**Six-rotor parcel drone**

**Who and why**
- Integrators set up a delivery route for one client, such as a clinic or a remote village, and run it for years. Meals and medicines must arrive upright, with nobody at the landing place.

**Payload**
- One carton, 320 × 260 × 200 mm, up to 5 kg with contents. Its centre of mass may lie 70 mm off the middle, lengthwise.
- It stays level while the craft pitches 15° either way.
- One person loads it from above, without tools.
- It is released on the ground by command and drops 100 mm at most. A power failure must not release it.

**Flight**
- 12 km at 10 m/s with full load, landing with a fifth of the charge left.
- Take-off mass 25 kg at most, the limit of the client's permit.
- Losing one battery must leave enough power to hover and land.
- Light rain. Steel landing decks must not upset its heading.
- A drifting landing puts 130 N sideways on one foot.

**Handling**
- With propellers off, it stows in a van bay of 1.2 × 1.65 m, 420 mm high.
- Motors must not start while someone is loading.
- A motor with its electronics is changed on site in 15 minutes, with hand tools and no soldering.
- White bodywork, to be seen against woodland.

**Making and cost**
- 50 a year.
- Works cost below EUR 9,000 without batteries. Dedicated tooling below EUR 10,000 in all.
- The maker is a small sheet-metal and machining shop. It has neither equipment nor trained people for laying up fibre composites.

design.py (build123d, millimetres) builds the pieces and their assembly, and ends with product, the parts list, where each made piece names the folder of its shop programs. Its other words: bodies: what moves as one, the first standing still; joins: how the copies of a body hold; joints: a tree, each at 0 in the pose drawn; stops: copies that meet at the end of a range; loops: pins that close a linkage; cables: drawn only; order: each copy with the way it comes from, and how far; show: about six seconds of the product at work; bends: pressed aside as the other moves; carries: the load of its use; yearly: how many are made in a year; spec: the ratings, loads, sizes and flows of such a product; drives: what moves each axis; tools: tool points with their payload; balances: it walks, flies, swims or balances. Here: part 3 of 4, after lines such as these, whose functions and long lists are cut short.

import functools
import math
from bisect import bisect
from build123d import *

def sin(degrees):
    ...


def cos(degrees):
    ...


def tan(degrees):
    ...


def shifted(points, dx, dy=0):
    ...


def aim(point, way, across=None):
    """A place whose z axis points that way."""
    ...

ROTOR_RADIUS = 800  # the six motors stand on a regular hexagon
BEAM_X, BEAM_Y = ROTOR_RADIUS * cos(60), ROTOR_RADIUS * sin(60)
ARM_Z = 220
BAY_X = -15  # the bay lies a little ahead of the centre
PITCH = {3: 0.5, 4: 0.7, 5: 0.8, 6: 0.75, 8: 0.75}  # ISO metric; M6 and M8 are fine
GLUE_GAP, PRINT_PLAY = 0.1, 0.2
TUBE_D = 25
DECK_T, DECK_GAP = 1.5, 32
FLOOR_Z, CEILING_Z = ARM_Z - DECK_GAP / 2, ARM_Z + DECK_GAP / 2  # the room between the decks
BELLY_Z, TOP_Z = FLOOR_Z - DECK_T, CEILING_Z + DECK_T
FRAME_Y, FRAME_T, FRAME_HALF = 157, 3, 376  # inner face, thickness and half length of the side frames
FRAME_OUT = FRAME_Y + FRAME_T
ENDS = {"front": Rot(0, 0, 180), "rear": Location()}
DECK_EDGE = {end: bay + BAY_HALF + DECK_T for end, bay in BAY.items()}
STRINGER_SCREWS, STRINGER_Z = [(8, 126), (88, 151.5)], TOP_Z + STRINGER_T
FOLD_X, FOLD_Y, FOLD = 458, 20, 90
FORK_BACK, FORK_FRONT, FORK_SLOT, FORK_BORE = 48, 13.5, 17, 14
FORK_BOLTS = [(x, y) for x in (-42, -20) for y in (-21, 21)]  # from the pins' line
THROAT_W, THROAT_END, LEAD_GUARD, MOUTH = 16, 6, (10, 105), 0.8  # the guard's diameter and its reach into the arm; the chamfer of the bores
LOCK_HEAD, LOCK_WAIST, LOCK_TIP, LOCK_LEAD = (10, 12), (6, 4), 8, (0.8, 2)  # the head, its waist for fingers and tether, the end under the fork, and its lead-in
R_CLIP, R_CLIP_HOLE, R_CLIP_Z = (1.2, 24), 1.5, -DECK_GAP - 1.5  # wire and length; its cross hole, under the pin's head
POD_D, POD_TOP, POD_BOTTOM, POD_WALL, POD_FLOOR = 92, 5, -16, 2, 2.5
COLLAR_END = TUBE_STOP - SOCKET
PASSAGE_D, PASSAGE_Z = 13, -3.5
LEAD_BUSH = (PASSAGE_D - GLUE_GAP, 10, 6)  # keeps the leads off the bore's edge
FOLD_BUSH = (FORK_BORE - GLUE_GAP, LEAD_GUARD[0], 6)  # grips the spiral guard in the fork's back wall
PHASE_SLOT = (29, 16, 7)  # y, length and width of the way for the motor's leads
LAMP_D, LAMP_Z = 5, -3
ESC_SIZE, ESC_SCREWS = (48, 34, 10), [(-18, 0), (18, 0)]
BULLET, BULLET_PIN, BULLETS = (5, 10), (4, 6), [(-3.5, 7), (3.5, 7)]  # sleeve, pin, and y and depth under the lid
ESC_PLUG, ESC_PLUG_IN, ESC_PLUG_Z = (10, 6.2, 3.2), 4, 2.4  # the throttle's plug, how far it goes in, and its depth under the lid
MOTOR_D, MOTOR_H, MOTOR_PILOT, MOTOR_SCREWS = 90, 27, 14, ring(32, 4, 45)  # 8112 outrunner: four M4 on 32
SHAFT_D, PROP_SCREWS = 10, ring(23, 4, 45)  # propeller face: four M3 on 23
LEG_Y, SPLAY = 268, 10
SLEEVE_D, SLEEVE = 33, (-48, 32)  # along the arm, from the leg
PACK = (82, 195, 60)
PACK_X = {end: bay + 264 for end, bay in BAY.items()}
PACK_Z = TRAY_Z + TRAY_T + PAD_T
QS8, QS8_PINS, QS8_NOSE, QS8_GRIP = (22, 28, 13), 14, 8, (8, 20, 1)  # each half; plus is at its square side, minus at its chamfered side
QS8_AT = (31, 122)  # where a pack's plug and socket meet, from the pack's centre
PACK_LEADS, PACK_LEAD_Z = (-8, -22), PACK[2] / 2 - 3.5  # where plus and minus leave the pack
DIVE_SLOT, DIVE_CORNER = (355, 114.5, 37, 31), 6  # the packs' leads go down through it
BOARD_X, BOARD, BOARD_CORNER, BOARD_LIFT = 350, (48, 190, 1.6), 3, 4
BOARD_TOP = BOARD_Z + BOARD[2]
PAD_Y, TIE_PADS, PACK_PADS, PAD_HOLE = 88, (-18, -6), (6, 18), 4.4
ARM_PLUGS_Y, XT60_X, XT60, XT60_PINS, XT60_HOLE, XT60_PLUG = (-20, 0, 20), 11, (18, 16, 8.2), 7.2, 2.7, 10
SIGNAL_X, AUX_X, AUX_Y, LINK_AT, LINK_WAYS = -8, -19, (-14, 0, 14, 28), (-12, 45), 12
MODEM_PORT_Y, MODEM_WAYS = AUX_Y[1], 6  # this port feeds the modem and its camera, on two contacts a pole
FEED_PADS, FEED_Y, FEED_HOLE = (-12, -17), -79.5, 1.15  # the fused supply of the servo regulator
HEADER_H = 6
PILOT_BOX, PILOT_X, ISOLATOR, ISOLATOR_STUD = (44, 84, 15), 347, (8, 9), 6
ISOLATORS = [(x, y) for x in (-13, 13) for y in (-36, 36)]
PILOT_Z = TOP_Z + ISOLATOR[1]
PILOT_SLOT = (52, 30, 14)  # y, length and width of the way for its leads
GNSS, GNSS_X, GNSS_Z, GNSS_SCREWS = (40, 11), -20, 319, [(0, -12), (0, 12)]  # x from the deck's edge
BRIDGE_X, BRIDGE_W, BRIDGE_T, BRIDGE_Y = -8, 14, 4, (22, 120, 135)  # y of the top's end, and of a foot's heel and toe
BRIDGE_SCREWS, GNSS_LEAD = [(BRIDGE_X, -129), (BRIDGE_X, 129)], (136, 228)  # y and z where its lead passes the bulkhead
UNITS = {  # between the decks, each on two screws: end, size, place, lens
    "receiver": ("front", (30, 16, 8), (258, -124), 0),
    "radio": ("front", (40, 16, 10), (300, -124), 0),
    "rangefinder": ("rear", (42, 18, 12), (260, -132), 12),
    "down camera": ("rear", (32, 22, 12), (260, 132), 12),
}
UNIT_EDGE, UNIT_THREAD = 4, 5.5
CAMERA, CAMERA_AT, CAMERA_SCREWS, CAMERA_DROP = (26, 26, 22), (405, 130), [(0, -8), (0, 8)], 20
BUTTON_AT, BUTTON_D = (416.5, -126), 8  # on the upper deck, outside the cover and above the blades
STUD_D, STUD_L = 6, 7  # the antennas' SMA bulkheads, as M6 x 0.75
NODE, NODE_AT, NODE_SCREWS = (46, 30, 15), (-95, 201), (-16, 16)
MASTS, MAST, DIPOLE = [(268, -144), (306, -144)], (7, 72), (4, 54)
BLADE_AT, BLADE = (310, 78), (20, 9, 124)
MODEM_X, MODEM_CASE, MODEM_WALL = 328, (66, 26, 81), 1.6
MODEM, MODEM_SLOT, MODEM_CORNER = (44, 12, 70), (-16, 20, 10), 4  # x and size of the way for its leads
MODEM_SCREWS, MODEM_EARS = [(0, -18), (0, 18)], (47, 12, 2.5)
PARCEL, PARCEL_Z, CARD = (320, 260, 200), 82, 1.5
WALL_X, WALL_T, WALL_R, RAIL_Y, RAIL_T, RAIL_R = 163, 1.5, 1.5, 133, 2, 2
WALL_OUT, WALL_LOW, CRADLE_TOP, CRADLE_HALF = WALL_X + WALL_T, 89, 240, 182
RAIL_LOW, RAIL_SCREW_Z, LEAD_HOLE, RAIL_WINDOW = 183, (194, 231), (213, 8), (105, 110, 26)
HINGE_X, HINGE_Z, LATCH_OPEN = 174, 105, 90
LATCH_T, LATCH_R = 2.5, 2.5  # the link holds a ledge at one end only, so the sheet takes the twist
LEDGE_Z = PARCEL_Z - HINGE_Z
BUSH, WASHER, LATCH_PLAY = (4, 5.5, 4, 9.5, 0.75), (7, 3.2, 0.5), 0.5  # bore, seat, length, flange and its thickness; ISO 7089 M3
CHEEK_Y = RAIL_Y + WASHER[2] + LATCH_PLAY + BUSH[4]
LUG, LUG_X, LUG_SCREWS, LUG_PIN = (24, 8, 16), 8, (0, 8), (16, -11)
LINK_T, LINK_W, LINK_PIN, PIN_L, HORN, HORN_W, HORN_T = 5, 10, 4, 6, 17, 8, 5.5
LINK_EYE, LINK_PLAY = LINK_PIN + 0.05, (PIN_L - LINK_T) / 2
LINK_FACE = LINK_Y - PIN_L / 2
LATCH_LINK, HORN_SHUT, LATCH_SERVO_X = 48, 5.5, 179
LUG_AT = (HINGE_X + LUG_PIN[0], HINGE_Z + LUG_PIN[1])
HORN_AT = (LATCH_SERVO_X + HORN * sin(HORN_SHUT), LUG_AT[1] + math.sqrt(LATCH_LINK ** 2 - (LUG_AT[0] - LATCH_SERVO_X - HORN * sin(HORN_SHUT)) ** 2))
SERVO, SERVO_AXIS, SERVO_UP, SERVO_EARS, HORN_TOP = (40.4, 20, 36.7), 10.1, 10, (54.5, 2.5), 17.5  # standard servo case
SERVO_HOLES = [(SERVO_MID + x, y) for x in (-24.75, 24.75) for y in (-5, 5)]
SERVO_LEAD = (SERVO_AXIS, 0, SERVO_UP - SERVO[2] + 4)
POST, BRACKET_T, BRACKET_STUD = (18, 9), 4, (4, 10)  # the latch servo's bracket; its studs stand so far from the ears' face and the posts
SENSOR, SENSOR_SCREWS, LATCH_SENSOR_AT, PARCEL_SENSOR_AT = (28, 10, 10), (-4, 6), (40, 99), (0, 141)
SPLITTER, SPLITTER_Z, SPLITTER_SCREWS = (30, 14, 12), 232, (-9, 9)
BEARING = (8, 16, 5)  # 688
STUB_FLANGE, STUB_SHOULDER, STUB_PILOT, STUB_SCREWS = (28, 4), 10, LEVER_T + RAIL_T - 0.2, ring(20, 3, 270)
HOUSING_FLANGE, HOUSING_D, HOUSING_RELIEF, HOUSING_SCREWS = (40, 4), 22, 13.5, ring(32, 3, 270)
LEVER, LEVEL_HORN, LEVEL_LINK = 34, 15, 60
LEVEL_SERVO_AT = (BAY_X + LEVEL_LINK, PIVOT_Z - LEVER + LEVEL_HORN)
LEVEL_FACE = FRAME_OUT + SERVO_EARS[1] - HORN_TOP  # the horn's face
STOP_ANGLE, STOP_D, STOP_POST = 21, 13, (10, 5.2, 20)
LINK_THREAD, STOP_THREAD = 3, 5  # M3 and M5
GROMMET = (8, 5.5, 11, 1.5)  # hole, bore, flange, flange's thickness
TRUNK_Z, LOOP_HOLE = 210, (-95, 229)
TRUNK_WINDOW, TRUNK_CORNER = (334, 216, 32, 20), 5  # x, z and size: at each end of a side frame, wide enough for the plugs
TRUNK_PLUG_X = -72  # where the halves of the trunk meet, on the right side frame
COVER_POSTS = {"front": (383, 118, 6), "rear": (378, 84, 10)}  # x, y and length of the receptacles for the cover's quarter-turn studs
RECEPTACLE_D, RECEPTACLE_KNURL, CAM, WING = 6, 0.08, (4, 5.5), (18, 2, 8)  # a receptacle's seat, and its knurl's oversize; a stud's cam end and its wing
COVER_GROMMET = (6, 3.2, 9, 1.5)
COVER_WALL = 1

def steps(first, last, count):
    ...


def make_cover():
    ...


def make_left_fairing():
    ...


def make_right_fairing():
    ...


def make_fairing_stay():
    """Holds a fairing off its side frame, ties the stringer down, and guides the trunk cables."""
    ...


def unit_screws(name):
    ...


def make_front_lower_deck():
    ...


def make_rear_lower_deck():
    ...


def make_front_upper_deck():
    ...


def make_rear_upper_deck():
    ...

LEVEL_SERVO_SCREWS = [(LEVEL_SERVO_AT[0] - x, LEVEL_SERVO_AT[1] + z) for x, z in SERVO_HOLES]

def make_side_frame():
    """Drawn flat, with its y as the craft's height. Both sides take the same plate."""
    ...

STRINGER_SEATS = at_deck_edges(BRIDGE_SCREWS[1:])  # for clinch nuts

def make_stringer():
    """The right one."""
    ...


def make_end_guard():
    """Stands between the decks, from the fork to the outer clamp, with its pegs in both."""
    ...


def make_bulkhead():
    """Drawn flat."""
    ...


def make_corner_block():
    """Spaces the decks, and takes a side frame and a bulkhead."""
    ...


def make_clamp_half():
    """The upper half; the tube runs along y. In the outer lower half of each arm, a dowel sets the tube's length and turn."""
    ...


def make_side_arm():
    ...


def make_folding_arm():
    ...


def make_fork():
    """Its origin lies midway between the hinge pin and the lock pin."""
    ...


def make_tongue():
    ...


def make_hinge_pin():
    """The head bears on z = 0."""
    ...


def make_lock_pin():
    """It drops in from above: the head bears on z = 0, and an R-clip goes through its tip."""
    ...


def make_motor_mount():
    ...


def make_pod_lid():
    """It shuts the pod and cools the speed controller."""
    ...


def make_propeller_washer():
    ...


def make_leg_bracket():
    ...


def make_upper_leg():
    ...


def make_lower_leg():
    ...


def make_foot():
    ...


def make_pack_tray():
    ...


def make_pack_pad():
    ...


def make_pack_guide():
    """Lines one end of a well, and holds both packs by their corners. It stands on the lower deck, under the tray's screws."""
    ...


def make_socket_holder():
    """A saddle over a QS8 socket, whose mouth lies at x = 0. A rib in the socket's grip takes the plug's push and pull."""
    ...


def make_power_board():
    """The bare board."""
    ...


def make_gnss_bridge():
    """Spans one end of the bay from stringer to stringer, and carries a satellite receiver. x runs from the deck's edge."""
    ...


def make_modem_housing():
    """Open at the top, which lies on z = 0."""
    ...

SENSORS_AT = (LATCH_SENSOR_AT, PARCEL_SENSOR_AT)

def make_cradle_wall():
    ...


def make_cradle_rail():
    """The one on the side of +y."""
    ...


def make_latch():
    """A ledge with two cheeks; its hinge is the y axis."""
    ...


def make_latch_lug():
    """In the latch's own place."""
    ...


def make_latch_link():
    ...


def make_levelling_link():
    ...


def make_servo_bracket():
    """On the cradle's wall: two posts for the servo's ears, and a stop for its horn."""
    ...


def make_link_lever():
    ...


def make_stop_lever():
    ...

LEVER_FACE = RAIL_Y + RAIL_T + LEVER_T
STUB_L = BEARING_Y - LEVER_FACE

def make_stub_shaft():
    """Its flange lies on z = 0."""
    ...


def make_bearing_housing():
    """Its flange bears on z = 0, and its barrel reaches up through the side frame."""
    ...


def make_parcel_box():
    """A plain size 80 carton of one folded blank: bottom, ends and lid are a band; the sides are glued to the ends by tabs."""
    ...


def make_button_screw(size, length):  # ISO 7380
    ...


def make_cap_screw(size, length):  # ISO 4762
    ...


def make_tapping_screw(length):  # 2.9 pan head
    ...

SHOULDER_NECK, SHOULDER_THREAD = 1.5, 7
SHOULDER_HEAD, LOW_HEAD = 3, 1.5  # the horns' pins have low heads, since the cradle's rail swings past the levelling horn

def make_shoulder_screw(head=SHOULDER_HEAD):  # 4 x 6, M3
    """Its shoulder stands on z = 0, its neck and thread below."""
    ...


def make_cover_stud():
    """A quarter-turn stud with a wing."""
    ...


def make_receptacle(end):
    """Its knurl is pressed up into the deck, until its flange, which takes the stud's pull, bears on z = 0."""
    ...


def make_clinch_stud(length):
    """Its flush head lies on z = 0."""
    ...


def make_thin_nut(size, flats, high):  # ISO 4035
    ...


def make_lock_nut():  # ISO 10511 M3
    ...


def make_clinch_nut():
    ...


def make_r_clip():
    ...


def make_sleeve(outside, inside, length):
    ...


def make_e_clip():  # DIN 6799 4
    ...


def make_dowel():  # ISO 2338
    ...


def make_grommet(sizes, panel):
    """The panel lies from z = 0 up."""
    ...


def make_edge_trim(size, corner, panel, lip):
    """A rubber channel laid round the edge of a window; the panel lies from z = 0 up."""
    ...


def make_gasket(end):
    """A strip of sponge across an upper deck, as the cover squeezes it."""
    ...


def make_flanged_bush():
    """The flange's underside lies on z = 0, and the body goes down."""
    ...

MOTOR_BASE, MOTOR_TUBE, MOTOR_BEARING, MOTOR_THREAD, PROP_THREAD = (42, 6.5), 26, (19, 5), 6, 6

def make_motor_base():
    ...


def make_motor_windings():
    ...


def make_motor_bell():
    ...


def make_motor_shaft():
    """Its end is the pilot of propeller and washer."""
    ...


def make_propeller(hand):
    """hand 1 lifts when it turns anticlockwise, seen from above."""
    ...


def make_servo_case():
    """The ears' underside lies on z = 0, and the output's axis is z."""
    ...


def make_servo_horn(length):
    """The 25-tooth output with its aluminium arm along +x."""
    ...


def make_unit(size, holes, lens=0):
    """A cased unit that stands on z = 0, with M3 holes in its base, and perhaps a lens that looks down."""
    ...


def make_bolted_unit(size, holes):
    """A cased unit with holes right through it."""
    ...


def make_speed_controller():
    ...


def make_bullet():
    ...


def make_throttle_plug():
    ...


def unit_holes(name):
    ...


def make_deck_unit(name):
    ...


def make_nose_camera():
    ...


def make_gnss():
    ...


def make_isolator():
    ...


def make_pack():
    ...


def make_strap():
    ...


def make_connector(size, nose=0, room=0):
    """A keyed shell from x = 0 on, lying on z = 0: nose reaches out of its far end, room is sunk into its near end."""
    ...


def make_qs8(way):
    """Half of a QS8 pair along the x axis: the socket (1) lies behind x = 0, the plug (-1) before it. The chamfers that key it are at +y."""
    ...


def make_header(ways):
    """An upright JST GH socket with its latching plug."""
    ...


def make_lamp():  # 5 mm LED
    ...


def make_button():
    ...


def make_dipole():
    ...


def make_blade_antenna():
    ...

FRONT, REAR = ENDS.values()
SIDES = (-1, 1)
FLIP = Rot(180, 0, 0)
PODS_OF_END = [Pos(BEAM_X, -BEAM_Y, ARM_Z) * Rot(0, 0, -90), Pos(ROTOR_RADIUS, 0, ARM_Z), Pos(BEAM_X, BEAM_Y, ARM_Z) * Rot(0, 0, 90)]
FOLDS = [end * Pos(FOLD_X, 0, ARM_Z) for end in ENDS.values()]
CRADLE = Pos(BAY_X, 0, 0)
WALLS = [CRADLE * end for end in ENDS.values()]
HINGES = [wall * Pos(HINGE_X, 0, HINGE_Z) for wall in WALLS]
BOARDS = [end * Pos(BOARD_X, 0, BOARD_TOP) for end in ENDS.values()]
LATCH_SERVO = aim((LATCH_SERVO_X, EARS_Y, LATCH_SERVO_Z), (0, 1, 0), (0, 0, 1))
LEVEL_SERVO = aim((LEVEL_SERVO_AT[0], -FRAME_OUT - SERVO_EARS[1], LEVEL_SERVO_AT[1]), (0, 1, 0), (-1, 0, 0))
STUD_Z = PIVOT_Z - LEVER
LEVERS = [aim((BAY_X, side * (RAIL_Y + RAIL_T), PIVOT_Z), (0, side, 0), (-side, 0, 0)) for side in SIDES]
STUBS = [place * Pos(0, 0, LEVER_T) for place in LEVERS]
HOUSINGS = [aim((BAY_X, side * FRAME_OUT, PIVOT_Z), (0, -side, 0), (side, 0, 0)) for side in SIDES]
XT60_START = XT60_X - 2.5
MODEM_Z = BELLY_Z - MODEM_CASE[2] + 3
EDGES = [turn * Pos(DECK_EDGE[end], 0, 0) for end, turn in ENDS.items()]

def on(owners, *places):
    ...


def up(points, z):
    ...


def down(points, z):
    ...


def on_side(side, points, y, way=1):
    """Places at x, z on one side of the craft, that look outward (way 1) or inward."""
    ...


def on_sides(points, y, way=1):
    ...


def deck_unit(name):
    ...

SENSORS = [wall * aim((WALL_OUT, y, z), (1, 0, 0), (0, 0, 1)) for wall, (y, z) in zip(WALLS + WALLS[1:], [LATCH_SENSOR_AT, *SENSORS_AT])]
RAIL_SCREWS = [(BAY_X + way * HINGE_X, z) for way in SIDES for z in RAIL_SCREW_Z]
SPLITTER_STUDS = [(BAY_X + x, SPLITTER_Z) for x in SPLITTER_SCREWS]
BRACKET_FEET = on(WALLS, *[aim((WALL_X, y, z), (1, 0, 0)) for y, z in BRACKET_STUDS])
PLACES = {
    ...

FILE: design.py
    "Signal plug": on(BOARDS, *[Pos(SIGNAL_X, y, 0) for y in ARM_PLUGS_Y], *[Pos(AUX_X, y, 0) for y in AUX_Y if y != MODEM_PORT_Y]),
    "Modem plug": on(BOARDS, Pos(AUX_X, MODEM_PORT_Y, 0)),
    "Link plug": on(BOARDS, Pos(*LINK_AT, 0)),

    "Flight controller": [FRONT * Pos(PILOT_X, 0, PILOT_Z)],
    "Isolator": on([FRONT], *up(shifted(ISOLATORS, PILOT_X), TOP_Z)),
    "Isolator nut": on([FRONT], *down(shifted(ISOLATORS, PILOT_X), CEILING_Z)),
    "Isolator screw": on([FRONT], *up(shifted(ISOLATORS, PILOT_X), PILOT_Z + PILOT_BOX[2])),
    "GNSS bridge": on(EDGES, Pos(0, 0, STRINGER_Z)),
    "Bridge screw": on(EDGES, *up(BRIDGE_SCREWS, STRINGER_Z + BRIDGE_T)),
    "Bridge nut": [place for side in SIDES for place in down([(x, side * y) for x, y in STRINGER_SEATS], TOP_Z)],
    "GNSS receiver": on(EDGES, Pos(GNSS_X, 0, GNSS_Z)),
    "GNSS screw": on(EDGES, *down(shifted(GNSS_SCREWS, GNSS_X), GNSS_Z - BRIDGE_T)),
    "Control receiver": deck_unit("receiver"), "Telemetry radio": deck_unit("radio"),
    "Rangefinder": deck_unit("rangefinder"), "Down camera": deck_unit("down camera"),
    "Unit screw": [ENDS[unit[0]] * place for name, unit in UNITS.items() for place in down(unit_screws(name), BELLY_Z)],
    "Nose camera": [FRONT * Pos(*CAMERA_AT, BELLY_Z - CAMERA_DROP) * FLIP],
    "Camera spacer": on([FRONT], *down(shifted(CAMERA_SCREWS, *CAMERA_AT), BELLY_Z)),
    "Camera screw": on([FRONT], *up(shifted(CAMERA_SCREWS, *CAMERA_AT), FLOOR_Z)),
    "Safety button": on([FRONT], *down([BUTTON_AT], TOP_Z)), "Button nut": [FRONT * Pos(*BUTTON_AT, CEILING_Z) * FLIP * Rot(0, 0, 30)],
    "Dipole antenna": on([FRONT], *up(MASTS, BELLY_Z)), "Blade antenna": up([BLADE_AT], BELLY_Z),
    "Antenna nut": on([FRONT], *up(MASTS, FLOOR_Z)) + up([BLADE_AT], FLOOR_Z),
    "Modem housing": [Pos(MODEM_X, 0, BELLY_Z)], "Modem": [Pos(MODEM_X, 0, MODEM_Z)], "Modem trim": [Pos(MODEM_X + MODEM_SLOT[0], 0, BELLY_Z)],
    "Modem screw": down(shifted(MODEM_SCREWS, MODEM_X), BELLY_Z - MODEM_EARS[2]), "Modem nut": up(shifted(MODEM_SCREWS, MODEM_X), FLOOR_Z),
    "Servo regulator": on_side(-1, [NODE_AT], FRAME_OUT),
    "Regulator screw": on_side(-1, [(NODE_AT[0] + x, NODE_AT[1]) for x in NODE_SCREWS], FRAME_Y, -1),

    "Cradle wall": WALLS, "Cradle rail": WALLS,
    "Rail screw": on_sides(RAIL_SCREWS, RAIL_Y + RAIL_T), "Rail nut": on_sides(RAIL_SCREWS, RAIL_Y - WALL_T, -1),
    "Link lever": LEVERS[:1], "Stop lever": LEVERS[1:],
    "Stub shaft": STUBS, "Stub stud": on(LEVERS, *up(STUB_SCREWS, -RAIL_T)), "Stub nut": on(STUBS, *up(STUB_SCREWS, STUB_FLANGE[1])),
    "Bearing housing": HOUSINGS,
    "Housing screw": on(HOUSINGS, *down(HOUSING_SCREWS, -HOUSING_FLANGE[1])), "Housing nut": on(HOUSINGS, *up(HOUSING_SCREWS, FRAME_T)),
    "Bearing inner ring": on(STUBS, Pos(0, 0, STUB_L)), "Bearing outer ring": on(STUBS, Pos(0, 0, STUB_L)),
    "Stop post": on_side(1, [(BAY_X, STUD_Z)], LEVER_FACE), "Stop sleeve": on_side(1, [(BAY_X, STUD_Z)], LEVER_FACE + 2),
    "Stop screw": on_side(1, [(BAY_X, STUD_Z)], LEVER_FACE + STOP_POST[2]),
    "Link stud": on_side(-1, [(BAY_X, STUD_Z)], LEVER_FACE),
    "Levelling link": [aim((BAY_X, LINK_PLAY - LEVEL_FACE, STUD_Z), (0, 1, 0))],
    "Levelling servo screw": on_side(-1, LEVEL_SERVO_SCREWS, FRAME_OUT + SERVO_EARS[1]), "Levelling servo nut": on_side(-1, LEVEL_SERVO_SCREWS, FRAME_Y, -1),
    "Levelling servo case": [LEVEL_SERVO], "Levelling servo horn": [LEVEL_SERVO * Rot(0, 0, -90)],
    "Servo case": on(WALLS, LATCH_SERVO), "Servo horn": on(WALLS, LATCH_SERVO * Rot(0, 0, 180 - HORN_SHUT)),
    "Horn pin": on(WALLS, aim((HORN_AT[0], LINK_FACE, HORN_AT[1]), (0, 1, 0))) + [aim((LEVEL_SERVO_AT[0], -LEVEL_FACE, STUD_Z), (0, 1, 0))],
    "Servo bracket": WALLS,
    "Bracket stud": BRACKET_FEET, "Bracket nut": on(BRACKET_FEET, Pos(0, 0, WALL_T + BRACKET_T)),
    "Servo screw": on(on(WALLS, LATCH_SERVO), *up(SERVO_HOLES, SERVO_EARS[1])),
    "Latch": HINGES, "Latch lug": HINGES,
    "Lug screw": on(HINGES, *down([(x, LINK_FACE - LUG[1] / 2) for x in LUG_SCREWS], LEDGE_Z - LATCH_T)),
    "Lug pin": on(WALLS, aim((LUG_AT[0], LINK_FACE, LUG_AT[1]), (0, 1, 0))),
    "Latch link": on(WALLS, aim((HORN_AT[0], LINK_FACE + LINK_PLAY, HORN_AT[1]), (0, 1, 0), (LUG_AT[0] - HORN_AT[0], 0, LUG_AT[1] - HORN_AT[1]))),
    "Latch bush": on(HINGES, *on_sides([(0, 0)], CHEEK_Y, -1)),
    "Latch pin": on(HINGES, *on_sides([(0, 0)], RAIL_Y + WASHER[2])),
    "Latch washer": on(HINGES, *on_sides([(0, 0)], RAIL_Y)),
    "Latch nut": on(HINGES, *on_sides([(0, 0)], RAIL_Y - WALL_T, -1)),
    "Proximity sensor": SENSORS,
    "Sensor stud": on(SENSORS, *up([(x, 0) for x in SENSOR_SCREWS], -WALL_T)), "Sensor nut": on(SENSORS, *up([(x, 0) for x in SENSOR_SCREWS], SENSOR[2])),
    "Lead splitter": on_side(-1, [(BAY_X, SPLITTER_Z)], RAIL_Y + RAIL_T),
    "Splitter stud": on_side(-1, SPLITTER_STUDS, RAIL_Y), "Splitter nut": on_side(-1, SPLITTER_STUDS, RAIL_Y + RAIL_T + SPLITTER[2]),
    "Parcel box": [CRADLE * Pos(0, 0, PARCEL_Z)],
}


def placed(name, piece):
    return [Pos() * place * piece for place in PLACES[name]]


if __name__ == "__main__":
    lock_nut = make_lock_nut()
    assembly = Compound(children=[
        *placed("Cover", make_cover()),  # Cover
        *placed("Left fairing", make_left_fairing()),  # Left fairing
        *placed("Right fairing", make_right_fairing()),  # Right fairing
        *placed("Front lower deck", make_front_lower_deck()),  # Front lower deck
        *placed("Rear lower deck", make_rear_lower_deck()),  # Rear lower deck
        *placed("Front upper deck", make_front_upper_deck()),  # Front upper deck
        *placed("Rear upper deck", make_rear_upper_deck()),  # Rear upper deck
        *placed("Side frame", make_side_frame()),  # Side frame
        *placed("Stringer", make_stringer()),  # Stringer
        *placed("Bulkhead", make_bulkhead()),  # Bulkhead
        *placed("Side arm", make_side_arm()),  # Side arm
        *placed("Folding arm", make_folding_arm()),  # Folding arm
        *placed("Upper leg", make_upper_leg()),  # Upper leg
        *placed("Lower leg", make_lower_leg()),  # Lower leg
        *placed("Tongue", make_tongue()),  # Tongue
        *placed("Fork", make_fork()),  # Fork
        *placed("Corner block", make_corner_block()),  # Corner block
        *placed("Clamp half", make_clamp_half()),  # Clamp half
        *placed("Motor mount", make_motor_mount()),  # Motor mount
        *placed("Latch lug", make_latch_lug()),  # Latch lug
        *placed("Link lever", make_link_lever()),  # Link lever
        *placed("Stop lever", make_stop_lever()),  # Stop lever
        *placed("Bearing housing", make_bearing_housing()),  # Bearing housing
        *placed("Propeller washer", make_propeller_washer()),  # Propeller washer
        *placed("Pod lid", make_pod_lid()),  # Pod lid
        *placed("Pack tray", make_pack_tray()),  # Pack tray
        *placed("Cradle wall", make_cradle_wall()),  # Cradle wall
        *placed("Cradle rail", make_cradle_rail()),  # Cradle rail
        *placed("Latch", make_latch()),  # Latch
        *placed("Hinge pin", make_hinge_pin()),  # Hinge pin
        *placed("Stub shaft", make_stub_shaft()),  # Stub shaft
        *placed("Lock pin", make_lock_pin()),  # Lock pin
        *placed("Fairing stay", make_fairing_stay()),  # Fairing stay
        *placed("Leg bracket", make_leg_bracket()),  # Leg bracket
        *placed("End guard", make_end_guard()),  # End guard
        *placed("Pack guide", make_pack_guide()),  # Pack guide
        *placed("Socket holder", make_socket_holder()),  # Socket holder
        *placed("GNSS bridge", make_gnss_bridge()),  # GNSS bridge
        *placed("Servo bracket", make_servo_bracket()),  # Servo bracket
        *placed("Modem housing", make_modem_housing()),  # Modem housing
        *placed("Latch link", make_latch_link()),  # Latch link
        *placed("Levelling link", make_levelling_link()),  # Levelling link
        *placed("Foot", make_foot()),  # Foot
        *placed("Pack pad", make_pack_pad()),  # Pack pad
        *placed("Power board", make_power_board()),  # Power board
        *placed("Parcel box", make_parcel_box()),  # Parcel box
        *placed("Motor base", make_motor_base()),  # Motor base
        *placed("Motor windings", make_motor_windings()),  # Motor windings
        *placed("Motor bearing", make_sleeve(MOTOR_BEARING[0], SHAFT_D, MOTOR_BEARING[1])),  # Motor bearing
        *placed("Motor bell", make_motor_bell()),  # Motor bell
        *placed("Motor shaft", make_motor_shaft()),  # Motor shaft
        *placed("Propeller clockwise", make_propeller(-1)),  # Propeller clockwise
        *placed("Propeller anticlockwise", make_propeller(1)),  # Propeller anticlockwise
        *placed("Speed controller", make_speed_controller()),  # Speed controller
        *placed("Bullet plug", make_bullet()),  # Bullet plug
        *placed("Throttle plug", make_throttle_plug()),  # Throttle plug
        *placed("Position lamp", make_lamp()),  # Position lamp
        *placed("Battery pack", make_pack()),  # Battery pack
        *placed("Pack strap", make_strap()),  # Pack strap
        *placed("Pack plug", make_qs8(-1)),  # Pack plug
        *placed("Pack socket", make_qs8(1)),  # Pack socket
        *placed("Trunk plug", make_qs8(-1)),  # Trunk plug
        *placed("Trunk socket", make_qs8(1)),  # Trunk socket
        *placed("Arm socket", make_connector(XT60, nose=6)),  # Arm socket
        *placed("Arm plug", make_connector((XT60_PLUG, *XT60[1:]), room=6)),  # Arm plug
        *placed("Signal plug", make_header(4)),  # Signal plug
        *placed("Modem plug", make_header(MODEM_WAYS)),  # Modem plug
        *placed("Link plug", make_header(LINK_WAYS)),  # Link plug
        *placed("Flight controller", make_bolted_unit(PILOT_BOX, ISOLATORS)),  # Flight controller
        *placed("Isolator", make_isolator()),  # Isolator
        *placed("GNSS receiver", make_gnss()),  # GNSS receiver
        *placed("Control receiver", make_deck_unit("receiver")),  # Control receiver
        *placed("Telemetry radio", make_deck_unit("radio")),  # Telemetry radio
        *placed("Rangefinder", make_deck_unit("rangefinder")),  # Rangefinder
        *placed("Down camera", make_deck_unit("down camera")),  # Down camera
        *placed("Nose camera", make_nose_camera()),  # Nose camera
        *placed("Modem", make_unit(MODEM, [])),  # Modem
        *placed("Servo regulator", make_unit(NODE, [(x, 0) for x in NODE_SCREWS])),  # Servo regulator
        *placed("Lead splitter", make_bolted_unit(SPLITTER, [(x, 0) for x in SPLITTER_SCREWS])),  # Lead splitter
        *placed("Proximity sensor", make_bolted_unit(SENSOR, [(x, 0) for x in SENSOR_SCREWS])),  # Proximity sensor
        *placed("Safety button", make_button()),  # Safety button
        *placed("Dipole antenna", make_dipole()),  # Dipole antenna
        *placed("Blade antenna", make_blade_antenna()),  # Blade antenna
        *placed("Servo case", make_servo_case()),  # Servo case
        *placed("Servo horn", make_servo_horn(HORN)),  # Servo horn
        *placed("Levelling servo case", make_servo_case()),  # Levelling servo case

        *placed("Levelling servo horn", make_servo_horn(LEVEL_HORN)),  # Levelling servo horn
        *placed("Bearing inner ring", make_sleeve(10.6, BEARING[0], BEARING[2])),  # Bearing inner ring
        *placed("Bearing outer ring", make_sleeve(BEARING[1], 11, BEARING[2])),  # Bearing outer ring
        *placed("Latch bush", make_flanged_bush()),  # Latch bush
        *placed("Grommet", make_grommet(GROMMET, FRAME_T)),  # Grommet
        *placed("Bulkhead grommet", make_grommet(GROMMET, DECK_T)),  # Bulkhead grommet
        *placed("Cradle grommet", make_grommet(GROMMET, WALL_T + RAIL_T)),  # Cradle grommet
        *placed("Edge trim", make_edge_trim(DIVE_SLOT[2:], DIVE_CORNER, DECK_T, 3)),  # Edge trim
        *placed("Frame trim", make_edge_trim(TRUNK_WINDOW[2:], TRUNK_CORNER, FRAME_T, 2)),  # Frame trim
        *placed("Modem trim", make_edge_trim(MODEM_SLOT[1:], MODEM_CORNER, DECK_T, 2)),  # Modem trim
        *placed("Front gasket", make_gasket("front")),  # Front gasket
        *placed("Rear gasket", make_gasket("rear")),  # Rear gasket
        *placed("Pod grommet", make_sleeve(*LEAD_BUSH)),  # Pod grommet
        *placed("Fold grommet", make_sleeve(*FOLD_BUSH)),  # Fold grommet
        *placed("Cover grommet", make_grommet(COVER_GROMMET, COVER_WALL)),  # Cover grommet
        *placed("Cover stud", make_cover_stud()),  # Cover stud
        *placed("Cover receptacle short", make_receptacle("front")),  # Cover receptacle short
        *placed("Cover receptacle long", make_receptacle("rear")),  # Cover receptacle long
        *placed("Board spacer", make_sleeve(6, 3.2, BOARD_LIFT)),  # Board spacer
        *placed("Camera spacer", make_sleeve(6, 3.2, CAMERA_DROP)),  # Camera spacer
        *placed("Stop post", make_sleeve(*STOP_POST)),  # Stop post
        *placed("Stop sleeve", make_sleeve(STOP_D, STOP_POST[0] + GLUE_GAP, STOP_POST[2])),  # Stop sleeve
        *placed("Lock clip", make_r_clip()),  # Lock clip
        *placed("Horn pin", make_shoulder_screw(LOW_HEAD)),  # Horn pin
        *placed("Lug pin", make_shoulder_screw()),  # Lug pin
        *placed("Latch pin", make_shoulder_screw()),  # Latch pin
        *placed("Link stud", make_shoulder_screw()),  # Link stud
        *placed("Latch washer", make_sleeve(*WASHER)),  # Latch washer
        *placed("Arm dowel", make_dowel()),  # Arm dowel
        *placed("Clamp dowel", make_dowel()),  # Clamp dowel
        *placed("Hinge clip", make_e_clip()),  # Hinge clip
        *placed("Button nut", make_thin_nut(BUTTON_D, 13, 4)),  # Button nut
        *placed("Antenna nut", make_thin_nut(STUD_D, 10, 3)),  # Antenna nut
        *placed("Bridge nut", make_clinch_nut()),  # Bridge nut
        *placed("Modem nut", make_clinch_nut()),  # Modem nut
        *placed("Socket nut", make_clinch_nut()),  # Socket nut
        *placed("Stringer nut", make_clinch_nut()),  # Stringer nut
        *placed("Stub stud", make_clinch_stud(15)),  # Stub stud
        *placed("Sensor stud", make_clinch_stud(18)),  # Sensor stud
        *placed("Splitter stud", make_clinch_stud(18)),  # Splitter stud
        *placed("Bracket stud", make_clinch_stud(10)),  # Bracket stud
        *placed("Stop screw", make_cap_screw(STOP_THREAD, 25)),  # Stop screw
        *placed("Deck bolt", make_cap_screw(3, 40)),  # Deck bolt
        *placed("Stringer bolt", make_cap_screw(3, 45)),  # Stringer bolt
        *placed("Stringer screw", make_button_screw(3, 6)),  # Stringer screw
        *placed("Mount screw", make_cap_screw(3, 12)),  # Mount screw
        *placed("Key screw", make_cap_screw(3, 5)),  # Key screw
        *placed("Motor screw", make_button_screw(4, 8)),  # Motor screw
        *placed("Propeller screw", make_button_screw(3, 16)),  # Propeller screw
        *placed("Lid screw", make_button_screw(3, 6)),  # Lid screw
        *placed("Controller screw", make_button_screw(3, 6)),  # Controller screw
        *placed("Socket screw", make_button_screw(3, 8)),  # Socket screw
        *placed("Isolator screw", make_button_screw(3, 20)),  # Isolator screw
        *placed("GNSS screw", make_button_screw(3, 8)),  # GNSS screw
        *placed("Unit screw", make_button_screw(3, 6)),  # Unit screw
        *placed("Camera screw", make_button_screw(3, 25)),  # Camera screw
        *placed("Bulkhead screw", make_button_screw(3, 8)),  # Bulkhead screw
        *placed("Tray screw", make_button_screw(3, 10)),  # Tray screw
        *placed("Rail screw", make_button_screw(3, 8)),  # Rail screw
        *placed("Lug screw", make_button_screw(3, 8)),  # Lug screw
        *placed("Regulator screw", make_button_screw(3, 8)),  # Regulator screw
        *placed("Frame screw", make_button_screw(3, 10)),  # Frame screw
        *placed("Levelling servo screw", make_button_screw(3, 10)),  # Levelling servo screw
        *placed("Board screw", make_button_screw(3, 12)),  # Board screw
        *placed("Housing screw", make_button_screw(3, 10)),  # Housing screw
        *placed("Leg screw", make_cap_screw(3, 40)),  # Leg screw
        *placed("Stay screw", make_tapping_screw(9.5)),  # Stay screw
        *placed("Stay top screw", make_tapping_screw(9.5)),  # Stay top screw
        *placed("Bridge screw", make_button_screw(3, 8)),  # Bridge screw
        *placed("Modem screw", make_button_screw(3, 6)),  # Modem screw
        *placed("Servo screw", make_tapping_screw(9.5)),  # Servo screw
        *placed("Fairing screw", make_tapping_screw(9.5)),  # Fairing screw
        *placed("Deck nut", lock_nut),  # Deck nut
        *placed("Stringer bolt nut", lock_nut),  # Stringer bolt nut
        *placed("Stub nut", lock_nut),  # Stub nut
        *placed("Sensor nut", lock_nut),  # Sensor nut
        *placed("Splitter nut", lock_nut),  # Splitter nut
        *placed("Bracket nut", lock_nut),  # Bracket nut
        *placed("Leg nut", lock_nut),  # Leg nut
        *placed("Tray nut", lock_nut),  # Tray nut
        *placed("Board nut", lock_nut),  # Board nut
        *placed("Rail nut", lock_nut),  # Rail nut
        *placed("Latch nut", lock_nut),  # Latch nut
        *placed("Isolator nut", lock_nut),  # Isolator nut
        *placed("Housing nut", make_clinch_nut()),  # Housing nut
        *placed("Levelling servo nut", lock_nut),  # Levelling servo nut
    ])


# ---------------------------------------------------------------- cables
# Rails: 44.4 V (two 6S packs in series at each end, each pack behind 2 x 60 A of fuses; 33 A in hover and 109 A peak a string), tied by the trunk on the right.
#   5 V 3 A from each power board (fused 1 A), with a resettable fuse on each sensor port; 7.4 V 12 A from the servo regulator (fused 5 A on the rear board).
# Each motor: its 60 A controller in the pod, by three phase leads. The controller limits it to 35 A, which is 2.7 N m.
# Each controller: its end's board, by a 40 A fuse, an XT60 pair of 14 AWG and a signal lead; all three unplug in the pod too.
# Each position lamp: its pod's controller. Levelling servo: the servo regulator.
# Latch servos, latch and parcel sensors: the regulator, through the loop and the splitter.
# Flight controller: a link lead to each board (5 V, three throttles, current, voltage, CAN); either board alone feeds it, and the throttles pass no chip.
#   It has leads to receiver, radio, servo regulator and safety button.
# Safety button: until it is pressed the flight controller gives no pulse to motors or servos; in flight it is ignored.
#   The stop is the receiver's motor-cut channel, worked from outside the rotors' reach. The pack plugs take the power off.
# Satellite receivers: their end's board. Rangefinder, down camera, modem: rear board. Nose camera: its own USB lead to the modem.
# Only the pack, trunk, arm, phase, lamp and regulator leads are single cores. The antennas' leads are coaxial, and the others have three to twelve cores.
# Each board comes with its two pack sockets and its half of the trunk, soldered on at the bench: the sockets pass the decks' slots and the frames' windows.
AWG10, AWG14, HARNESS, USB, SIGNAL, THIN, TETHER = 5, 3.5, 3.5, 3, 2, 1.5, 1
RED, DARK, GREY = "red rubber", "black rubber", "grey rubber"
LANE_Z, TROUGH_LANE_Z = 229, 226  # over the power board; under a pack guide's trough
HEADER_Z = BOARD_TOP + HEADER_H
AUX_Z = HEADER_Z + 7.5
COIL = (7, 24)  # radius, and eighths of a turn


def way(place, *points):
    return [(place * Pos(*point)).position for point in points]


def lead(d, finish, *runs):
    """A cable; each run is a body with the corners that it carries, which are rounded to 3.2 diameters."""
    through = []
    for body, corners in runs:
        ways = [(b - a).normalized() for a, b in zip(corners, corners[1:])]
        marks = [(corners[0], ways[0])]
        for corner, before, after in zip(corners[1:], ways, ways[1:]):
            reach = 3.2 * d * tan(before.get_angle(after) / 2)
            marks += [(corner - before * reach, before), (corner + after * reach, after)] if reach > 1 else [(corner, (before + after).normalized())]
        marks.append((corners[-1], ways[-1]))
        marks = [mark for mark, last in zip(marks, [None] + marks) if not last or (mark[0] - last[0]).length > 0.8]
        through += [[body, [round(v, 2) for v in point], [round(v, 3) for v in heading]] for point, heading in marks]
    return {"d": d, "finish": finish, "through": through}


def fixed(d, finish, *ways):
    return lead(d, finish, ("frame", [point for points in ways for point in points]))


def pack_cables(end):
    """From each pack to its plug, and from the socket down to the board."""
    z, x, mouth_x = TOP_Z + QS8[2] / 2, PACK_X[end], PACK_X[end] + QS8_AT[0]
    for side in SIDES:
        rise = PACK_Z + PACK[2] + side * (PACK[2] / 2 - PACK_LEAD_Z)
        for dx, pin, pad, finish in zip(PACK_LEADS, SIDES, PACK_PADS, (RED, DARK)):
            y = side * (QS8_AT[1] + pin * QS8_PINS / 2)
            yield fixed(AWG10, finish, way(ENDS[end], (x + dx, side * PACK[1] / 2, rise), (x + dx, y, z), (mouth_x - QS8[0], y, z)))
            yield fixed(AWG10, finish, way(ENDS[end], (mouth_x + QS8[0], y, z), (BOARD_X + pad, y, z), (BOARD_X + pad, side * PAD_Y, BOARD_TOP)))


def slack(lane, z):
    """A loose coil in a folding arm, beyond the spiral guard: it pays out the 31 mm that the fold takes, and the guard pushes them back."""
    marks = steps(FOLD_X + LEAD_GUARD[1] + 5, ROTOR_RADIUS + COLLAR_END - 12, COIL[1])
    radii = [COIL[0] * sin(min(90, 18 * k, 18 * (COIL[1] - k))) ** 2 for k in range(len(marks))]
    return [(x, lane + r * sin(45 * k), z + r * cos(45 * k)) for k, (x, r) in enumerate(zip(marks, radii))]


def arm_cables(end, k):
    """From the board through one arm to its controller, and on to motor and lamp."""
    turn, side, y = ENDS[end], k - 1, ARM_PLUGS_Y[k]
    pod, mouth, plug_z = turn * PODS_OF_END[k], BOARD_X + XT60_START + XT60[0] + XT60_PLUG, BOARD_TOP + XT60[2] / 2
    body = "frame" if side else {"front": "nose arm", "rear": "tail arm"}[end]
    for pole, d, finish in ((-1, AWG14, DARK), (1, AWG14, RED), (0, SIGNAL, GREY)):
        start = [(mouth, y + pole * XT60_PINS / 2, plug_z)] if pole else [(BOARD_X + SIGNAL_X, y, HEADER_Z), (BOARD_X + SIGNAL_X, y, AUX_Z)]
        lane, level = 1.8 * pole, PASSAGE_Z + (-1 if pole else 2.5)
        y_in, deep, reach = (pole * BULLETS[1][0], BULLETS[1][1], BULLET[1]) if pole else (0, ESC_PLUG_Z, ESC_PLUG[0] - ESC_PLUG_IN)
        tail = -ESC_SIZE[0] / 2 - reach
        inside = way(pod, (COLLAR_END, lane, level), (tail - 10, lane, level), (tail - 3.5, y_in, POD_TOP - deep), (tail, y_in, POD_TOP - deep))
        if side:
            under_bolts = [] if pole else [(BEAM_X, side * (LEG_Y + at), ARM_Z - 3) for at in SLEEVE]
            yield fixed(d, finish, way(turn, *start, (BEAM_X - lane * side, *start[-1][1:]), *under_bolts), inside)
        else:
            z = ARM_Z + (-1.2 if pole else 2)
            yield lead(d, finish, ("frame", way(turn, *start, (mouth + 5, *start[-1][1:]), (FOLD_X - FORK_BACK - 2, lane, z), (FOLD_X - 18, lane, z))),
                       (body, way(turn, (FOLD_X + THROAT_END, lane, z), *slack(lane, z)) + inside))
    for x, finish in ((-4.5, RED), (0, "yellow rubber"), (4.5, DARK)):
        yield lead(AWG14, finish, (body, way(pod, (x, ESC_SIZE[1] / 2, -1.5), (x, PHASE_SLOT[0], -1.5), (x, PHASE_SLOT[0], POD_BOTTOM))))
    for y, finish in ((-1.1, DARK), (1.1, RED)):
        yield lead(1, finish, (body, way(pod, (ESC_SIZE[0] / 2, y, LAMP_Z), (POD_D / 2 - POD_WALL - 5.1, y, LAMP_Z))))


def fold_cables(fold, arm):
    """The spiral guard round the leads, and the steel tethers of lock pin and clip, which hang on a bolt of the fork."""
    yield lead(LEAD_GUARD[0], "black plastic", ("frame", way(fold, (-FORK_BACK, 0, 0), (-18, 0, 0))), (f"{arm} arm", way(fold, (THROAT_END, 0, 0), (LEAD_GUARD[1], 0, 0))))
    (x, y), z, waist = FORK_BOLTS[2], DECK_GAP / 2 + DECK_T + 1.5, DECK_GAP / 2 + LOCK_HEAD[1] / 2
    loop, clip_z = -2.4 * R_CLIP[0], DECK_GAP / 2 + R_CLIP_Z
    for body, level, end in ((f"{arm} lock", z, (0, -FOLD_Y - LOCK_WAIST[0] / 2, waist)), (f"{arm} clip", -z, (loop, -FOLD_Y - R_CLIP[1] / 2 - 0.3, clip_z))):
        yield lead(TETHER, "stainless steel", ("frame", way(fold, (x, y - 2.75, level), (x, y - 34, level), (x / 2 - 1, y - 34, level))),
                   (body, way(fold, (end[0], y - 22, end[2]), end)))


def from_pad(x, y, hole, z=TRUNK_Z):
    """From a wire's pad up, and out towards the side frame's window, at hole."""
    side = math.copysign(1, y)
    return (BOARD_X + x, y, BOARD_TOP), (BOARD_X + x, y + side * 14, BOARD_TOP + 9), (BOARD_X + hole, side * (FRAME_Y - 22), z)


def from_pilot(x, side, level=LANE_Z):
    """From an end of the flight controller down through the deck."""
    z, y = PILOT_Z + PILOT_BOX[2] / 2, side * (PILOT_SLOT[0] + 2)
    return (x, side * PILOT_BOX[1] / 2, z), (x, y, z), (x, y, level)


def to_aux(y, z=AUX_Z):
    return (BOARD_X + AUX_X, y, z), (BOARD_X + AUX_X, y, HEADER_Z)


def trunk_cables():
    inner, outer = [BOARD_X + x for x in TIE_PADS]
    for x, lane, pin, finish in zip(TIE_PADS, (178, 184), (1, -1), (RED, DARK)):
        y, z = FRAME_OUT + QS8[2] / 2, TRUNK_Z + pin * QS8_PINS / 2
        for turn, side in zip(ENDS.values(), SIDES):
            plug = TRUNK_PLUG_X + side * QS8[0]
            yield fixed(AWG10, finish, way(turn, *from_pad(x, side * PAD_Y, x), (BOARD_X + x, side * lane, TRUNK_Z)),
                        way(REAR, (plug + side * 33, lane, TRUNK_Z), (plug + side * 6, y, z), (plug, y, z)))
    node_x, lane = NODE_AT[0], -171.5
    for x, z, finish in zip(FEED_PADS, (TRUNK_Z - 1.1, TRUNK_Z + 1.1), (RED, DARK)):
        yield fixed(SIGNAL, finish, way(REAR, *from_pad(x, FEED_Y, TIE_PADS[0], z), (inner, lane, z), (node_x + NODE[0] / 2, lane, z)))
    out = lambda x: ((x, PAD_Y + 2, LANE_Z), (x, PAD_Y + 22, LANE_Z), (x, FRAME_Y - 14, TRUNK_Z))
    yield fixed(HARNESS, GREY, way(FRONT, *from_pilot(PILOT_X - 1, 1), *out(inner), (inner, -lane, TRUNK_Z)), way(REAR, (node_x - NODE[0] / 2, lane, TRUNK_Z)))
    link = (BOARD_X + LINK_AT[0], LINK_AT[1])
    yield fixed(HARNESS, GREY, way(FRONT, *from_pilot(PILOT_X + 7, 1), *out(outer), (outer, 180, TRUNK_Z)),
                way(REAR, (outer, -180, TRUNK_Z), *[(x, -y, z) for x, y, z in out(outer)[:0:-1]], (*link, LANE_Z), (*link, HEADER_Z)))
    yield fixed(3, GREY, way(FRONT, *from_pilot(link[0], 1)[:2], (*link, HEADER_Z)))


def avionics_cables():
    for end, turn in ENDS.items():
        x, (y, z), lane = DECK_EDGE[end], GNSS_LEAD, BOARD_X + AUX_X - 5
        top, leg = GNSS_Z - 12, x + BRIDGE_X - 1
        yield fixed(SIGNAL, DARK, way(turn, (x + GNSS_X, 0, GNSS_Z), (x + GNSS_X, 0, top), (leg, BRIDGE_Y[0] + 4, top), (leg, BRIDGE_Y[1] - 9, z + 11), (leg, BRIDGE_Y[1] - 4, z),
                                      (leg, y, z), (lane - 20, y, z), (lane, 108, z), (lane, 50, z), *to_aux(AUX_Y[2], z)))
    for name, mast, lane in (("receiver", MASTS[0], PILOT_X - 9), ("radio", MASTS[1], PILOT_X - 4)):
        _, size, (x, y), _ = UNITS[name]
        top, along = FLOOR_Z + size[2], y + (PILOT_X - lane) / 2
        yield fixed(SIGNAL, DARK, way(FRONT, *from_pilot(lane, -1, TROUGH_LANE_Z), (lane, along, TROUGH_LANE_Z), (x - 8, along, TROUGH_LANE_Z), (x - 8, along, top)))
        yield fixed(THIN, GREY, way(FRONT, (mast[0], y - 3, top), (mast[0], y - 3, AUX_Z), (*mast, AUX_Z), (*mast, BELLY_Z + STUD_L)))
    for name, side, port in (("rangefinder", -1, 0), ("down camera", 1, 3)):
        _, size, at, _ = UNITS[name]
        yield fixed(SIGNAL, DARK, way(REAR, (*at, FLOOR_Z + size[2]), (*at, AUX_Z + 1), (BOARD_X + AUX_X - 20, at[1], AUX_Z + 1),
                                      (BOARD_X + AUX_X, side * 100, AUX_Z + 1), *to_aux(AUX_Y[port], AUX_Z + 1)))
    lane, under = BEAM_X - TUBE_D / 2 - 6.5, FLOOR_Z + 1.7
    yield fixed(SIGNAL, RED, way(FRONT, *from_pilot(PILOT_X + 9, -1), (PILOT_X + 9, -72, LANE_Z), (lane, -72, LANE_Z), (lane, BUTTON_AT[1], under),
                                 (*BUTTON_AT, under), (*BUTTON_AT, TOP_Z - 16)))
    x, top = MODEM_X + MODEM_SLOT[0], MODEM_Z + MODEM[2]
    (back, y), z, level = (CAMERA_AT[0] - CAMERA[0] / 2, CAMERA_AT[1]), BELLY_Z - CAMERA_DROP - CAMERA[2] / 2, TRUNK_Z + 3.4
    yield fixed(USB, DARK, way(FRONT, (back, y, z), (back - 17, y, z), (350, 150, 193), (330, 176, 201), (312, 185, 203), (292, 184, level)),
                way(REAR, (TRUNK_WINDOW[0] - 10, -184, level), (TRUNK_WINDOW[0] - 10, -140, level), (x, -110, level), (x, 0, level), (x, 0, top)))
    yield fixed(SIGNAL, DARK, way(REAR, (x + 4.5, 0, top), (x + 4.5, 0, AUX_Z), *to_aux(MODEM_PORT_Y)))
    yield fixed(THIN, GREY, way(REAR, (x - 4.5, 0, top), (x - 4.5, 0, AUX_Z), (*BLADE_AT, AUX_Z), (*BLADE_AT, BELLY_Z + STUD_L)))


def cradle_cables():
    (x, z), loop_y = LOOP_HOLE, -RAIL_Y - 12
    end = way(LEVEL_SERVO, SERVO_LEAD)[0]
    yield fixed(SIGNAL, RED, way(REAR, (NODE_AT[0] + NODE[0] / 2, -170, end.Z), (BAY_X - 20, -170, end.Z), (BAY_X + 20, end.Y, end.Z)), [end])
    yield lead(3, DARK, ("frame", way(REAR, (x, -171, NODE_AT[1] + NODE[1] / 2), (x, -171, z), (x, loop_y, z), (x + 6, loop_y, z - 28),
                                      (x + 32, loop_y, z - 28), (x + 40, loop_y, z - 20))),
               ("cradle", way(CRADLE, (-28, loop_y, SPLITTER_Z - 11), (-22, loop_y, SPLITTER_Z), (-SPLITTER[0] / 2, loop_y, SPLITTER_Z))))
    servo, rail = way(LATCH_SERVO, SERVO_LEAD)[0], -RAIL_Y - RAIL_T - 5
    for wall, sign, sensors in zip(WALLS, (-1, 1), (SENSORS_AT[:1], SENSORS_AT)):
        ends = [[(HINGE_X, servo.Y), tuple(servo)]]
        ends += [[(HINGE_X, y), (WALL_OUT + SENSOR[2] / 2, y, z + SENSOR[0] / 2)] for y, z in sensors]
        for k, (drop, *rest) in enumerate(sorted(ends, key=lambda run: sign * run[0][1])):  # the lowest lead turns down first
            level = LEAD_HOLE[0] + 1.8 * (k - 1)
            start = way(wall, (SPLITTER[0] / 2, sign * rail, SPLITTER_Z + 3 * (k - 1)), (40, sign * rail, SPLITTER_Z + 3 * (k - 1)),
                        (HINGE_X - 30, sign * rail, level), (HINGE_X, sign * rail, level))
            yield lead(THIN, DARK, ("cradle", start + way(wall, (*drop, level), *rest)))


CABLES = [cable for end in ENDS for cable in pack_cables(end)] + [cable for end in ENDS for k in range(3) for cable in arm_cables(end, k)]
CABLES += [*trunk_cables(), *avionics_cables(), *cradle_cables(), *fold_cables(FOLDS[0], "nose"), *fold_cables(FOLDS[1], "tail")]


# ---------------------------------------------------------------- pieces
PLATE, BILLET, SHEET, STEEL, PIN_STEEL = "aluminium 7075-T6", "aluminium 6061-T6", "aluminium 5052-H32", "stainless steel 303", "alloy steel 42CrMo4"
BLACK, NYLON, WHITE, YELLOW = "black anodised", "black plastic", "white plastic", "yellow plastic"
OUTRUNNER = "brushless outrunner motor 8112, 120 KV, 12S, 45 A"
SERVOS = "digital servo 40 x 20, metal gears, 7.4 V, 3.2 N m, with aluminium arm"
LEVEL_SERVOS = "waterproof brushless digital servo 40 x 20, steel gears, 7.4 V, 5.4 N m, with aluminium arm"
PACK_PLUGS, TRUNK_PLUGS = "QS8-S anti-spark connector pair, 110 A steady, 180 A peak", "QS8 connector pair, 110 A steady, 180 A peak"
ARM_PLUGS = "XT60PW connector pair, 60 A"


def made(name, material, finish, **more):
    return {"folder": name.lower().replace(" ", "_"), "material": material, "finish": finish, **more}


def std(name, finish="blackened stainless steel"):
    return {"bought": name, "finish": finish}


def bought(name, material, finish, grams, **more):
    return {"bought": name, "material": material, "finish": finish, "grams": grams, **more}


def holes(size, points, depth, z=0, male=False):
    return [{"male": male, "d": size, "pitch": PITCH[size], "from": [x, y, z], "to": [x, y, z + depth]} for x, y in points]


def unit(name, grams, points, finish=NYLON):
    return bought(name, "cased electronics", finish, grams, threads=holes(3, points, UNIT_THREAD))


def receptacle(end):
    high = COVER_POSTS[end][2]
    return bought(f"knurled press-in receptacle for a quarter-turn stud 4 mm, {high} high", "stainless steel", "stainless steel", 1.2,
                  threads=holes(CAM[0], [(0, 0)], -high - 1, high))


SHOULDER_SCREW = bought("shoulder screw 4 x 6, M3, 12.9", "alloy steel 12.9", "blackened steel", 1.7,
                        threads=holes(3, [(0, 0)], SHOULDER_NECK - SHOULDER_THREAD, -SHOULDER_NECK, male=True))

# Each machine screw that has no lock nut goes in with medium threadlocker.
PIECES = {
    "Cover": made("Cover", "PC", WHITE),
    "Left fairing": made("Left fairing", "PC", WHITE, inside="black paint"),
    "Right fairing": made("Right fairing", "PC", WHITE, inside="black paint"),
    "Front lower deck": made("Front lower deck", PLATE, BLACK),
    "Rear lower deck": made("Rear lower deck", PLATE, BLACK),
    "Front upper deck": made("Front upper deck", PLATE, BLACK),
    "Rear upper deck": made("Rear upper deck", PLATE, BLACK),
    "Side frame": made("Side frame", PLATE, BLACK),
    "Stringer": made("Stringer", PLATE, BLACK),
    "Bulkhead": made("Bulkhead", PLATE, BLACK),
    "Side arm": made("Side arm", PLATE, BLACK),
    "Folding arm": made("Folding arm", PLATE, BLACK),
    "Upper leg": made("Upper leg", PLATE, BLACK),
    "Lower leg": made("Lower leg", PLATE, BLACK),
    "Tongue": made("Tongue", PLATE, BLACK),
    "Fork": made("Fork", PLATE, BLACK),
    "Corner block": made("Corner block", BILLET, BLACK),
    "Clamp half": made("Clamp half", BILLET, BLACK),
    "Motor mount": made("Motor mount", BILLET, BLACK),
    "Latch lug": made("Latch lug", BILLET, BLACK),
    "Link lever": made("Link lever", PLATE, BLACK),
    "Stop lever": made("Stop lever", PLATE, BLACK),
    "Bearing housing": made("Bearing housing", BILLET, BLACK),
    "Propeller washer": made("Propeller washer", BILLET, BLACK),
    "Pod lid": made("Pod lid", SHEET, BLACK),
    "Pack tray": made("Pack tray", SHEET, BLACK),
    "Cradle wall": made("Cradle wall", SHEET, BLACK),
    "Cradle rail": made("Cradle rail", SHEET, BLACK),
    "Latch": made("Latch", SHEET, BLACK),
    "Hinge pin": made("Hinge pin", PIN_STEEL, "nickel"),
    "Stub shaft": made("Stub shaft", STEEL, STEEL),
    "Lock pin": made("Lock pin", PIN_STEEL, "nickel"),
    "Fairing stay": made("Fairing stay", "PA12", NYLON),
    "Leg bracket": made("Leg bracket", "PA12", NYLON),
    "End guard": made("End guard", "PA12", NYLON),
    "Pack guide": made("Pack guide", "PA12", NYLON),
    "Socket holder": made("Socket holder", "PA12", NYLON),
    "GNSS bridge": made("GNSS bridge", "PA12", NYLON),
    "Servo bracket": made("Servo bracket", "PA12", NYLON),
    "Modem housing": made("Modem housing", "PA12", "dark grey plastic"),
    "Latch link": made("Latch link", "acetal (POM)", NYLON),
    "Levelling link": made("Levelling link", "acetal (POM)", NYLON),
    "Foot": made("Foot", "rubber EPDM", "dark grey rubber"),
    "Pack pad": made("Pack pad", "foam", "black foam"),
    "Power board": made("Power board", "FR4", "green"),
    "Parcel box": made("Parcel box", "card", "white card"),
    "Motor base": bought(OUTRUNNER, "aluminium", BLACK, 60, threads=holes(4, MOTOR_SCREWS, -MOTOR_THREAD)),
    "Motor windings": bought(OUTRUNNER, "copper on silicon steel", "copper", 200),
    "Motor bearing": bought(OUTRUNNER, "bearing steel", "steel", 5),
    "Motor bell": bought(OUTRUNNER, "aluminium, steel and magnets", BLACK, 107, threads=holes(3, PROP_SCREWS, PROP_THREAD, -MOTOR_H)),
    "Motor shaft": bought(OUTRUNNER, "stainless steel", "stainless steel", 23),
    "Propeller clockwise": bought("carbon propeller 26 x 8.5, clockwise", "carbon fibre", "#303236 plastic", 75),
    "Propeller anticlockwise": bought("carbon propeller 26 x 8.5, anticlockwise", "carbon fibre", "#303236 plastic", 75),
    "Speed controller": unit("potted brushless speed controller 12S 60 A, limit set to 35 A, with sockets and lamp output", 45, ESC_SCREWS),
    "Bullet plug": bought("bullet plug 4 mm, 60 A, in its sleeve", "brass", NYLON, 1.3),
    "Throttle plug": bought("latching signal plug, 4 ways, 1.25 pitch", "PA6", WHITE, 0.1),
    "Position lamp": {"bought": "LED 5", "finish": "clear"},
    "Battery pack": bought("lithium polymer pack 6S 22.2 V 15 Ah 15 C, with protection board and thermistor", "pouch cells", "#3a3630 plastic", 1850),
    "Pack strap": bought("battery strap 20 x 500, hook and loop, with buckle", "webbing", "black fabric", 10, flexible=True),
    "Pack plug": bought(PACK_PLUGS, "PA6", YELLOW, 17),
    "Pack socket": bought(PACK_PLUGS, "PA6", YELLOW, 17),
    "Trunk plug": bought(TRUNK_PLUGS, "PA6", NYLON, 17),
    "Trunk socket": bought(TRUNK_PLUGS, "PA6", NYLON, 16),
    "Arm socket": bought(ARM_PLUGS, "PA6", YELLOW, 4),
    "Arm plug": bought(ARM_PLUGS, "PA6", YELLOW, 3),
    "Signal plug": bought("JST GH socket with plug, 4 ways", "PA6", WHITE, 0.3),
    "Modem plug": bought(f"JST GH socket with plug, {MODEM_WAYS} ways", "PA6", WHITE, 0.4),
    "Link plug": bought(f"JST GH socket with plug, {LINK_WAYS} ways", "PA6", WHITE, 0.7),
    "Flight controller": bought("flight controller 5 V 3 W, two supply inputs with ideal diodes, gyros, accelerometers, barometer and buzzer",
                                "cased electronics", "grey plastic", 70),
    "Isolator": bought("rubber isolator 8 x 9, M3 stud and tapped hole", "rubber", "black rubber", 1.5,
                       threads=holes(3, [(0, 0)], -UNIT_THREAD, ISOLATOR[1]) + holes(3, [(0, 0)], -ISOLATOR_STUD, male=True)),
    "GNSS receiver": unit("GNSS receiver with antenna 5 V, CAN, for heading from a pair", 25, GNSS_SCREWS, WHITE),
    "Control receiver": unit("radio control receiver 2.4 GHz 5 V", 8, unit_holes("receiver")),
    "Telemetry radio": unit("telemetry radio 920 MHz 5 V", 14, unit_holes("radio")),
    "Rangefinder": unit("laser rangefinder 40 m 5 V", 12, unit_holes("rangefinder")),
    "Down camera": unit("camera module 5 V, with optical flow", 14, unit_holes("down camera")),
    "Nose camera": unit("USB camera 1080p H.264 5 V, sealed", 22, CAMERA_SCREWS),
    "Modem": bought("LTE modem with streaming computer, USB host and CAN, 5 V 4 W", "aluminium", "aluminium", 55),
    "Servo regulator": unit("servo node with regulator, 60 V in, 7.4 V 12 A out", 35, [(x, 0) for x in NODE_SCREWS]),
    "Lead splitter": bought("lead splitter, five ports", "cased electronics", NYLON, 7),
    "Proximity sensor": bought("optical proximity sensor 5 to 24 V", "cased electronics", NYLON, 5),
    "Safety button": bought("sealed push button 8 mm, momentary, lit", "stainless steel", "red plastic", 5, threads=holes(BUTTON_D, [(0, 0)], 9, male=True)),
    "Dipole antenna": bought("V dipole antenna on a mast, SMA bulkhead", "ABS", NYLON, 12, threads=holes(STUD_D, [(0, 0)], STUD_L, male=True)),
    "Blade antenna": bought("LTE blade antenna, SMA bulkhead", "ABS", NYLON, 20, threads=holes(STUD_D, [(0, 0)], STUD_L, male=True)),
    "Servo case": bought(SERVOS, "pa6, glass-filled", NYLON, 63),
    "Servo horn": bought(SERVOS, "aluminium", "aluminium", 4, threads=holes(3, [(HORN, 0)], -HORN_T, HORN_TOP)),
    "Levelling servo case": bought(LEVEL_SERVOS, "aluminium", BLACK, 78),
    "Levelling servo horn": bought(LEVEL_SERVOS, "aluminium", "aluminium", 4, threads=holes(3, [(LEVEL_HORN, 0)], -HORN_T, HORN_TOP)),
    "Bearing inner ring": {"bought": "BEARING 688"},
    "Bearing outer ring": {"bought": "BEARING 688"},
    "Latch bush": bought("flanged plain bush 4 x 5.5 x 4, flange 9.5, plastic", "filled pa6 with solid lubricant", "dark grey plastic", 0.12),
    "Grommet": bought("rubber grommet for an 8 mm hole, 8 x 5.5, 3 mm panel", "rubber", "black rubber", 0.5, flexible=True),
    "Bulkhead grommet": bought("rubber grommet for an 8 mm hole, 8 x 5.5, 1.5 mm panel", "rubber", "black rubber", 0.4, flexible=True),
    "Cradle grommet": bought("rubber grommet for an 8 mm hole, 8 x 5.5, 3.5 mm panel", "rubber", "black rubber", 0.5, flexible=True),
    "Pod grommet": bought("rubber cable bush for a 13 mm bore, 10 inside, 6 long", "rubber", "black rubber", 0.4),
    "Fold grommet": bought("rubber cable bush for a 14 mm bore, 10 inside, 6 long", "rubber", "black rubber", 0.5),
    "Edge trim": bought("rubber edge grommet strip for a 1.5 mm panel, 125 long", "rubber", "black rubber", 1.3, flexible=True),
    "Frame trim": bought("rubber edge grommet strip for a 3 mm panel, 95 long", "rubber", "black rubber", 1, flexible=True),
    "Modem trim": bought("rubber edge grommet strip for a 1.5 mm panel, 53 long", "rubber", "black rubber", 0.5, flexible=True),
    "Front gasket": bought("self-adhesive EPDM sponge strip, 6 wide, 9 high before it is squeezed", "foam", "black foam", 2),
    "Rear gasket": bought("self-adhesive EPDM sponge strip, 6 wide, 14 high before it is squeezed", "foam", "black foam", 3),
    "Cover grommet": bought("rubber grommet for a 6 mm hole, 6 x 3.2, 1 mm panel", "rubber", "white rubber", 0.3, flexible=True),
    "Cover stud": bought("quarter-turn stud 4 mm, wing head, captive", "stainless steel", "white paint", 3,
                         threads=holes(CAM[0], [(0, 0)], -CAM[1], -2 * COVER_GROMMET[3] - COVER_WALL, male=True)),
    "Cover receptacle short": receptacle("front"),
    "Cover receptacle long": receptacle("rear"),
    "Board spacer": bought("round spacer M3 x 4, bore 3.2, outside 6, nylon", "PA6", WHITE, 0.1),
    "Camera spacer": bought("aluminium round spacer M3 x 20, plain, outside 6", "aluminium", BLACK, 1.1),
    "Stop post": bought("aluminium round spacer M5 x 20, plain, outside 10", "aluminium", "aluminium", 3),
    "Stop sleeve": bought("rubber tube 10 x 13, 20 long", "rubber", "black rubber", 1.3),
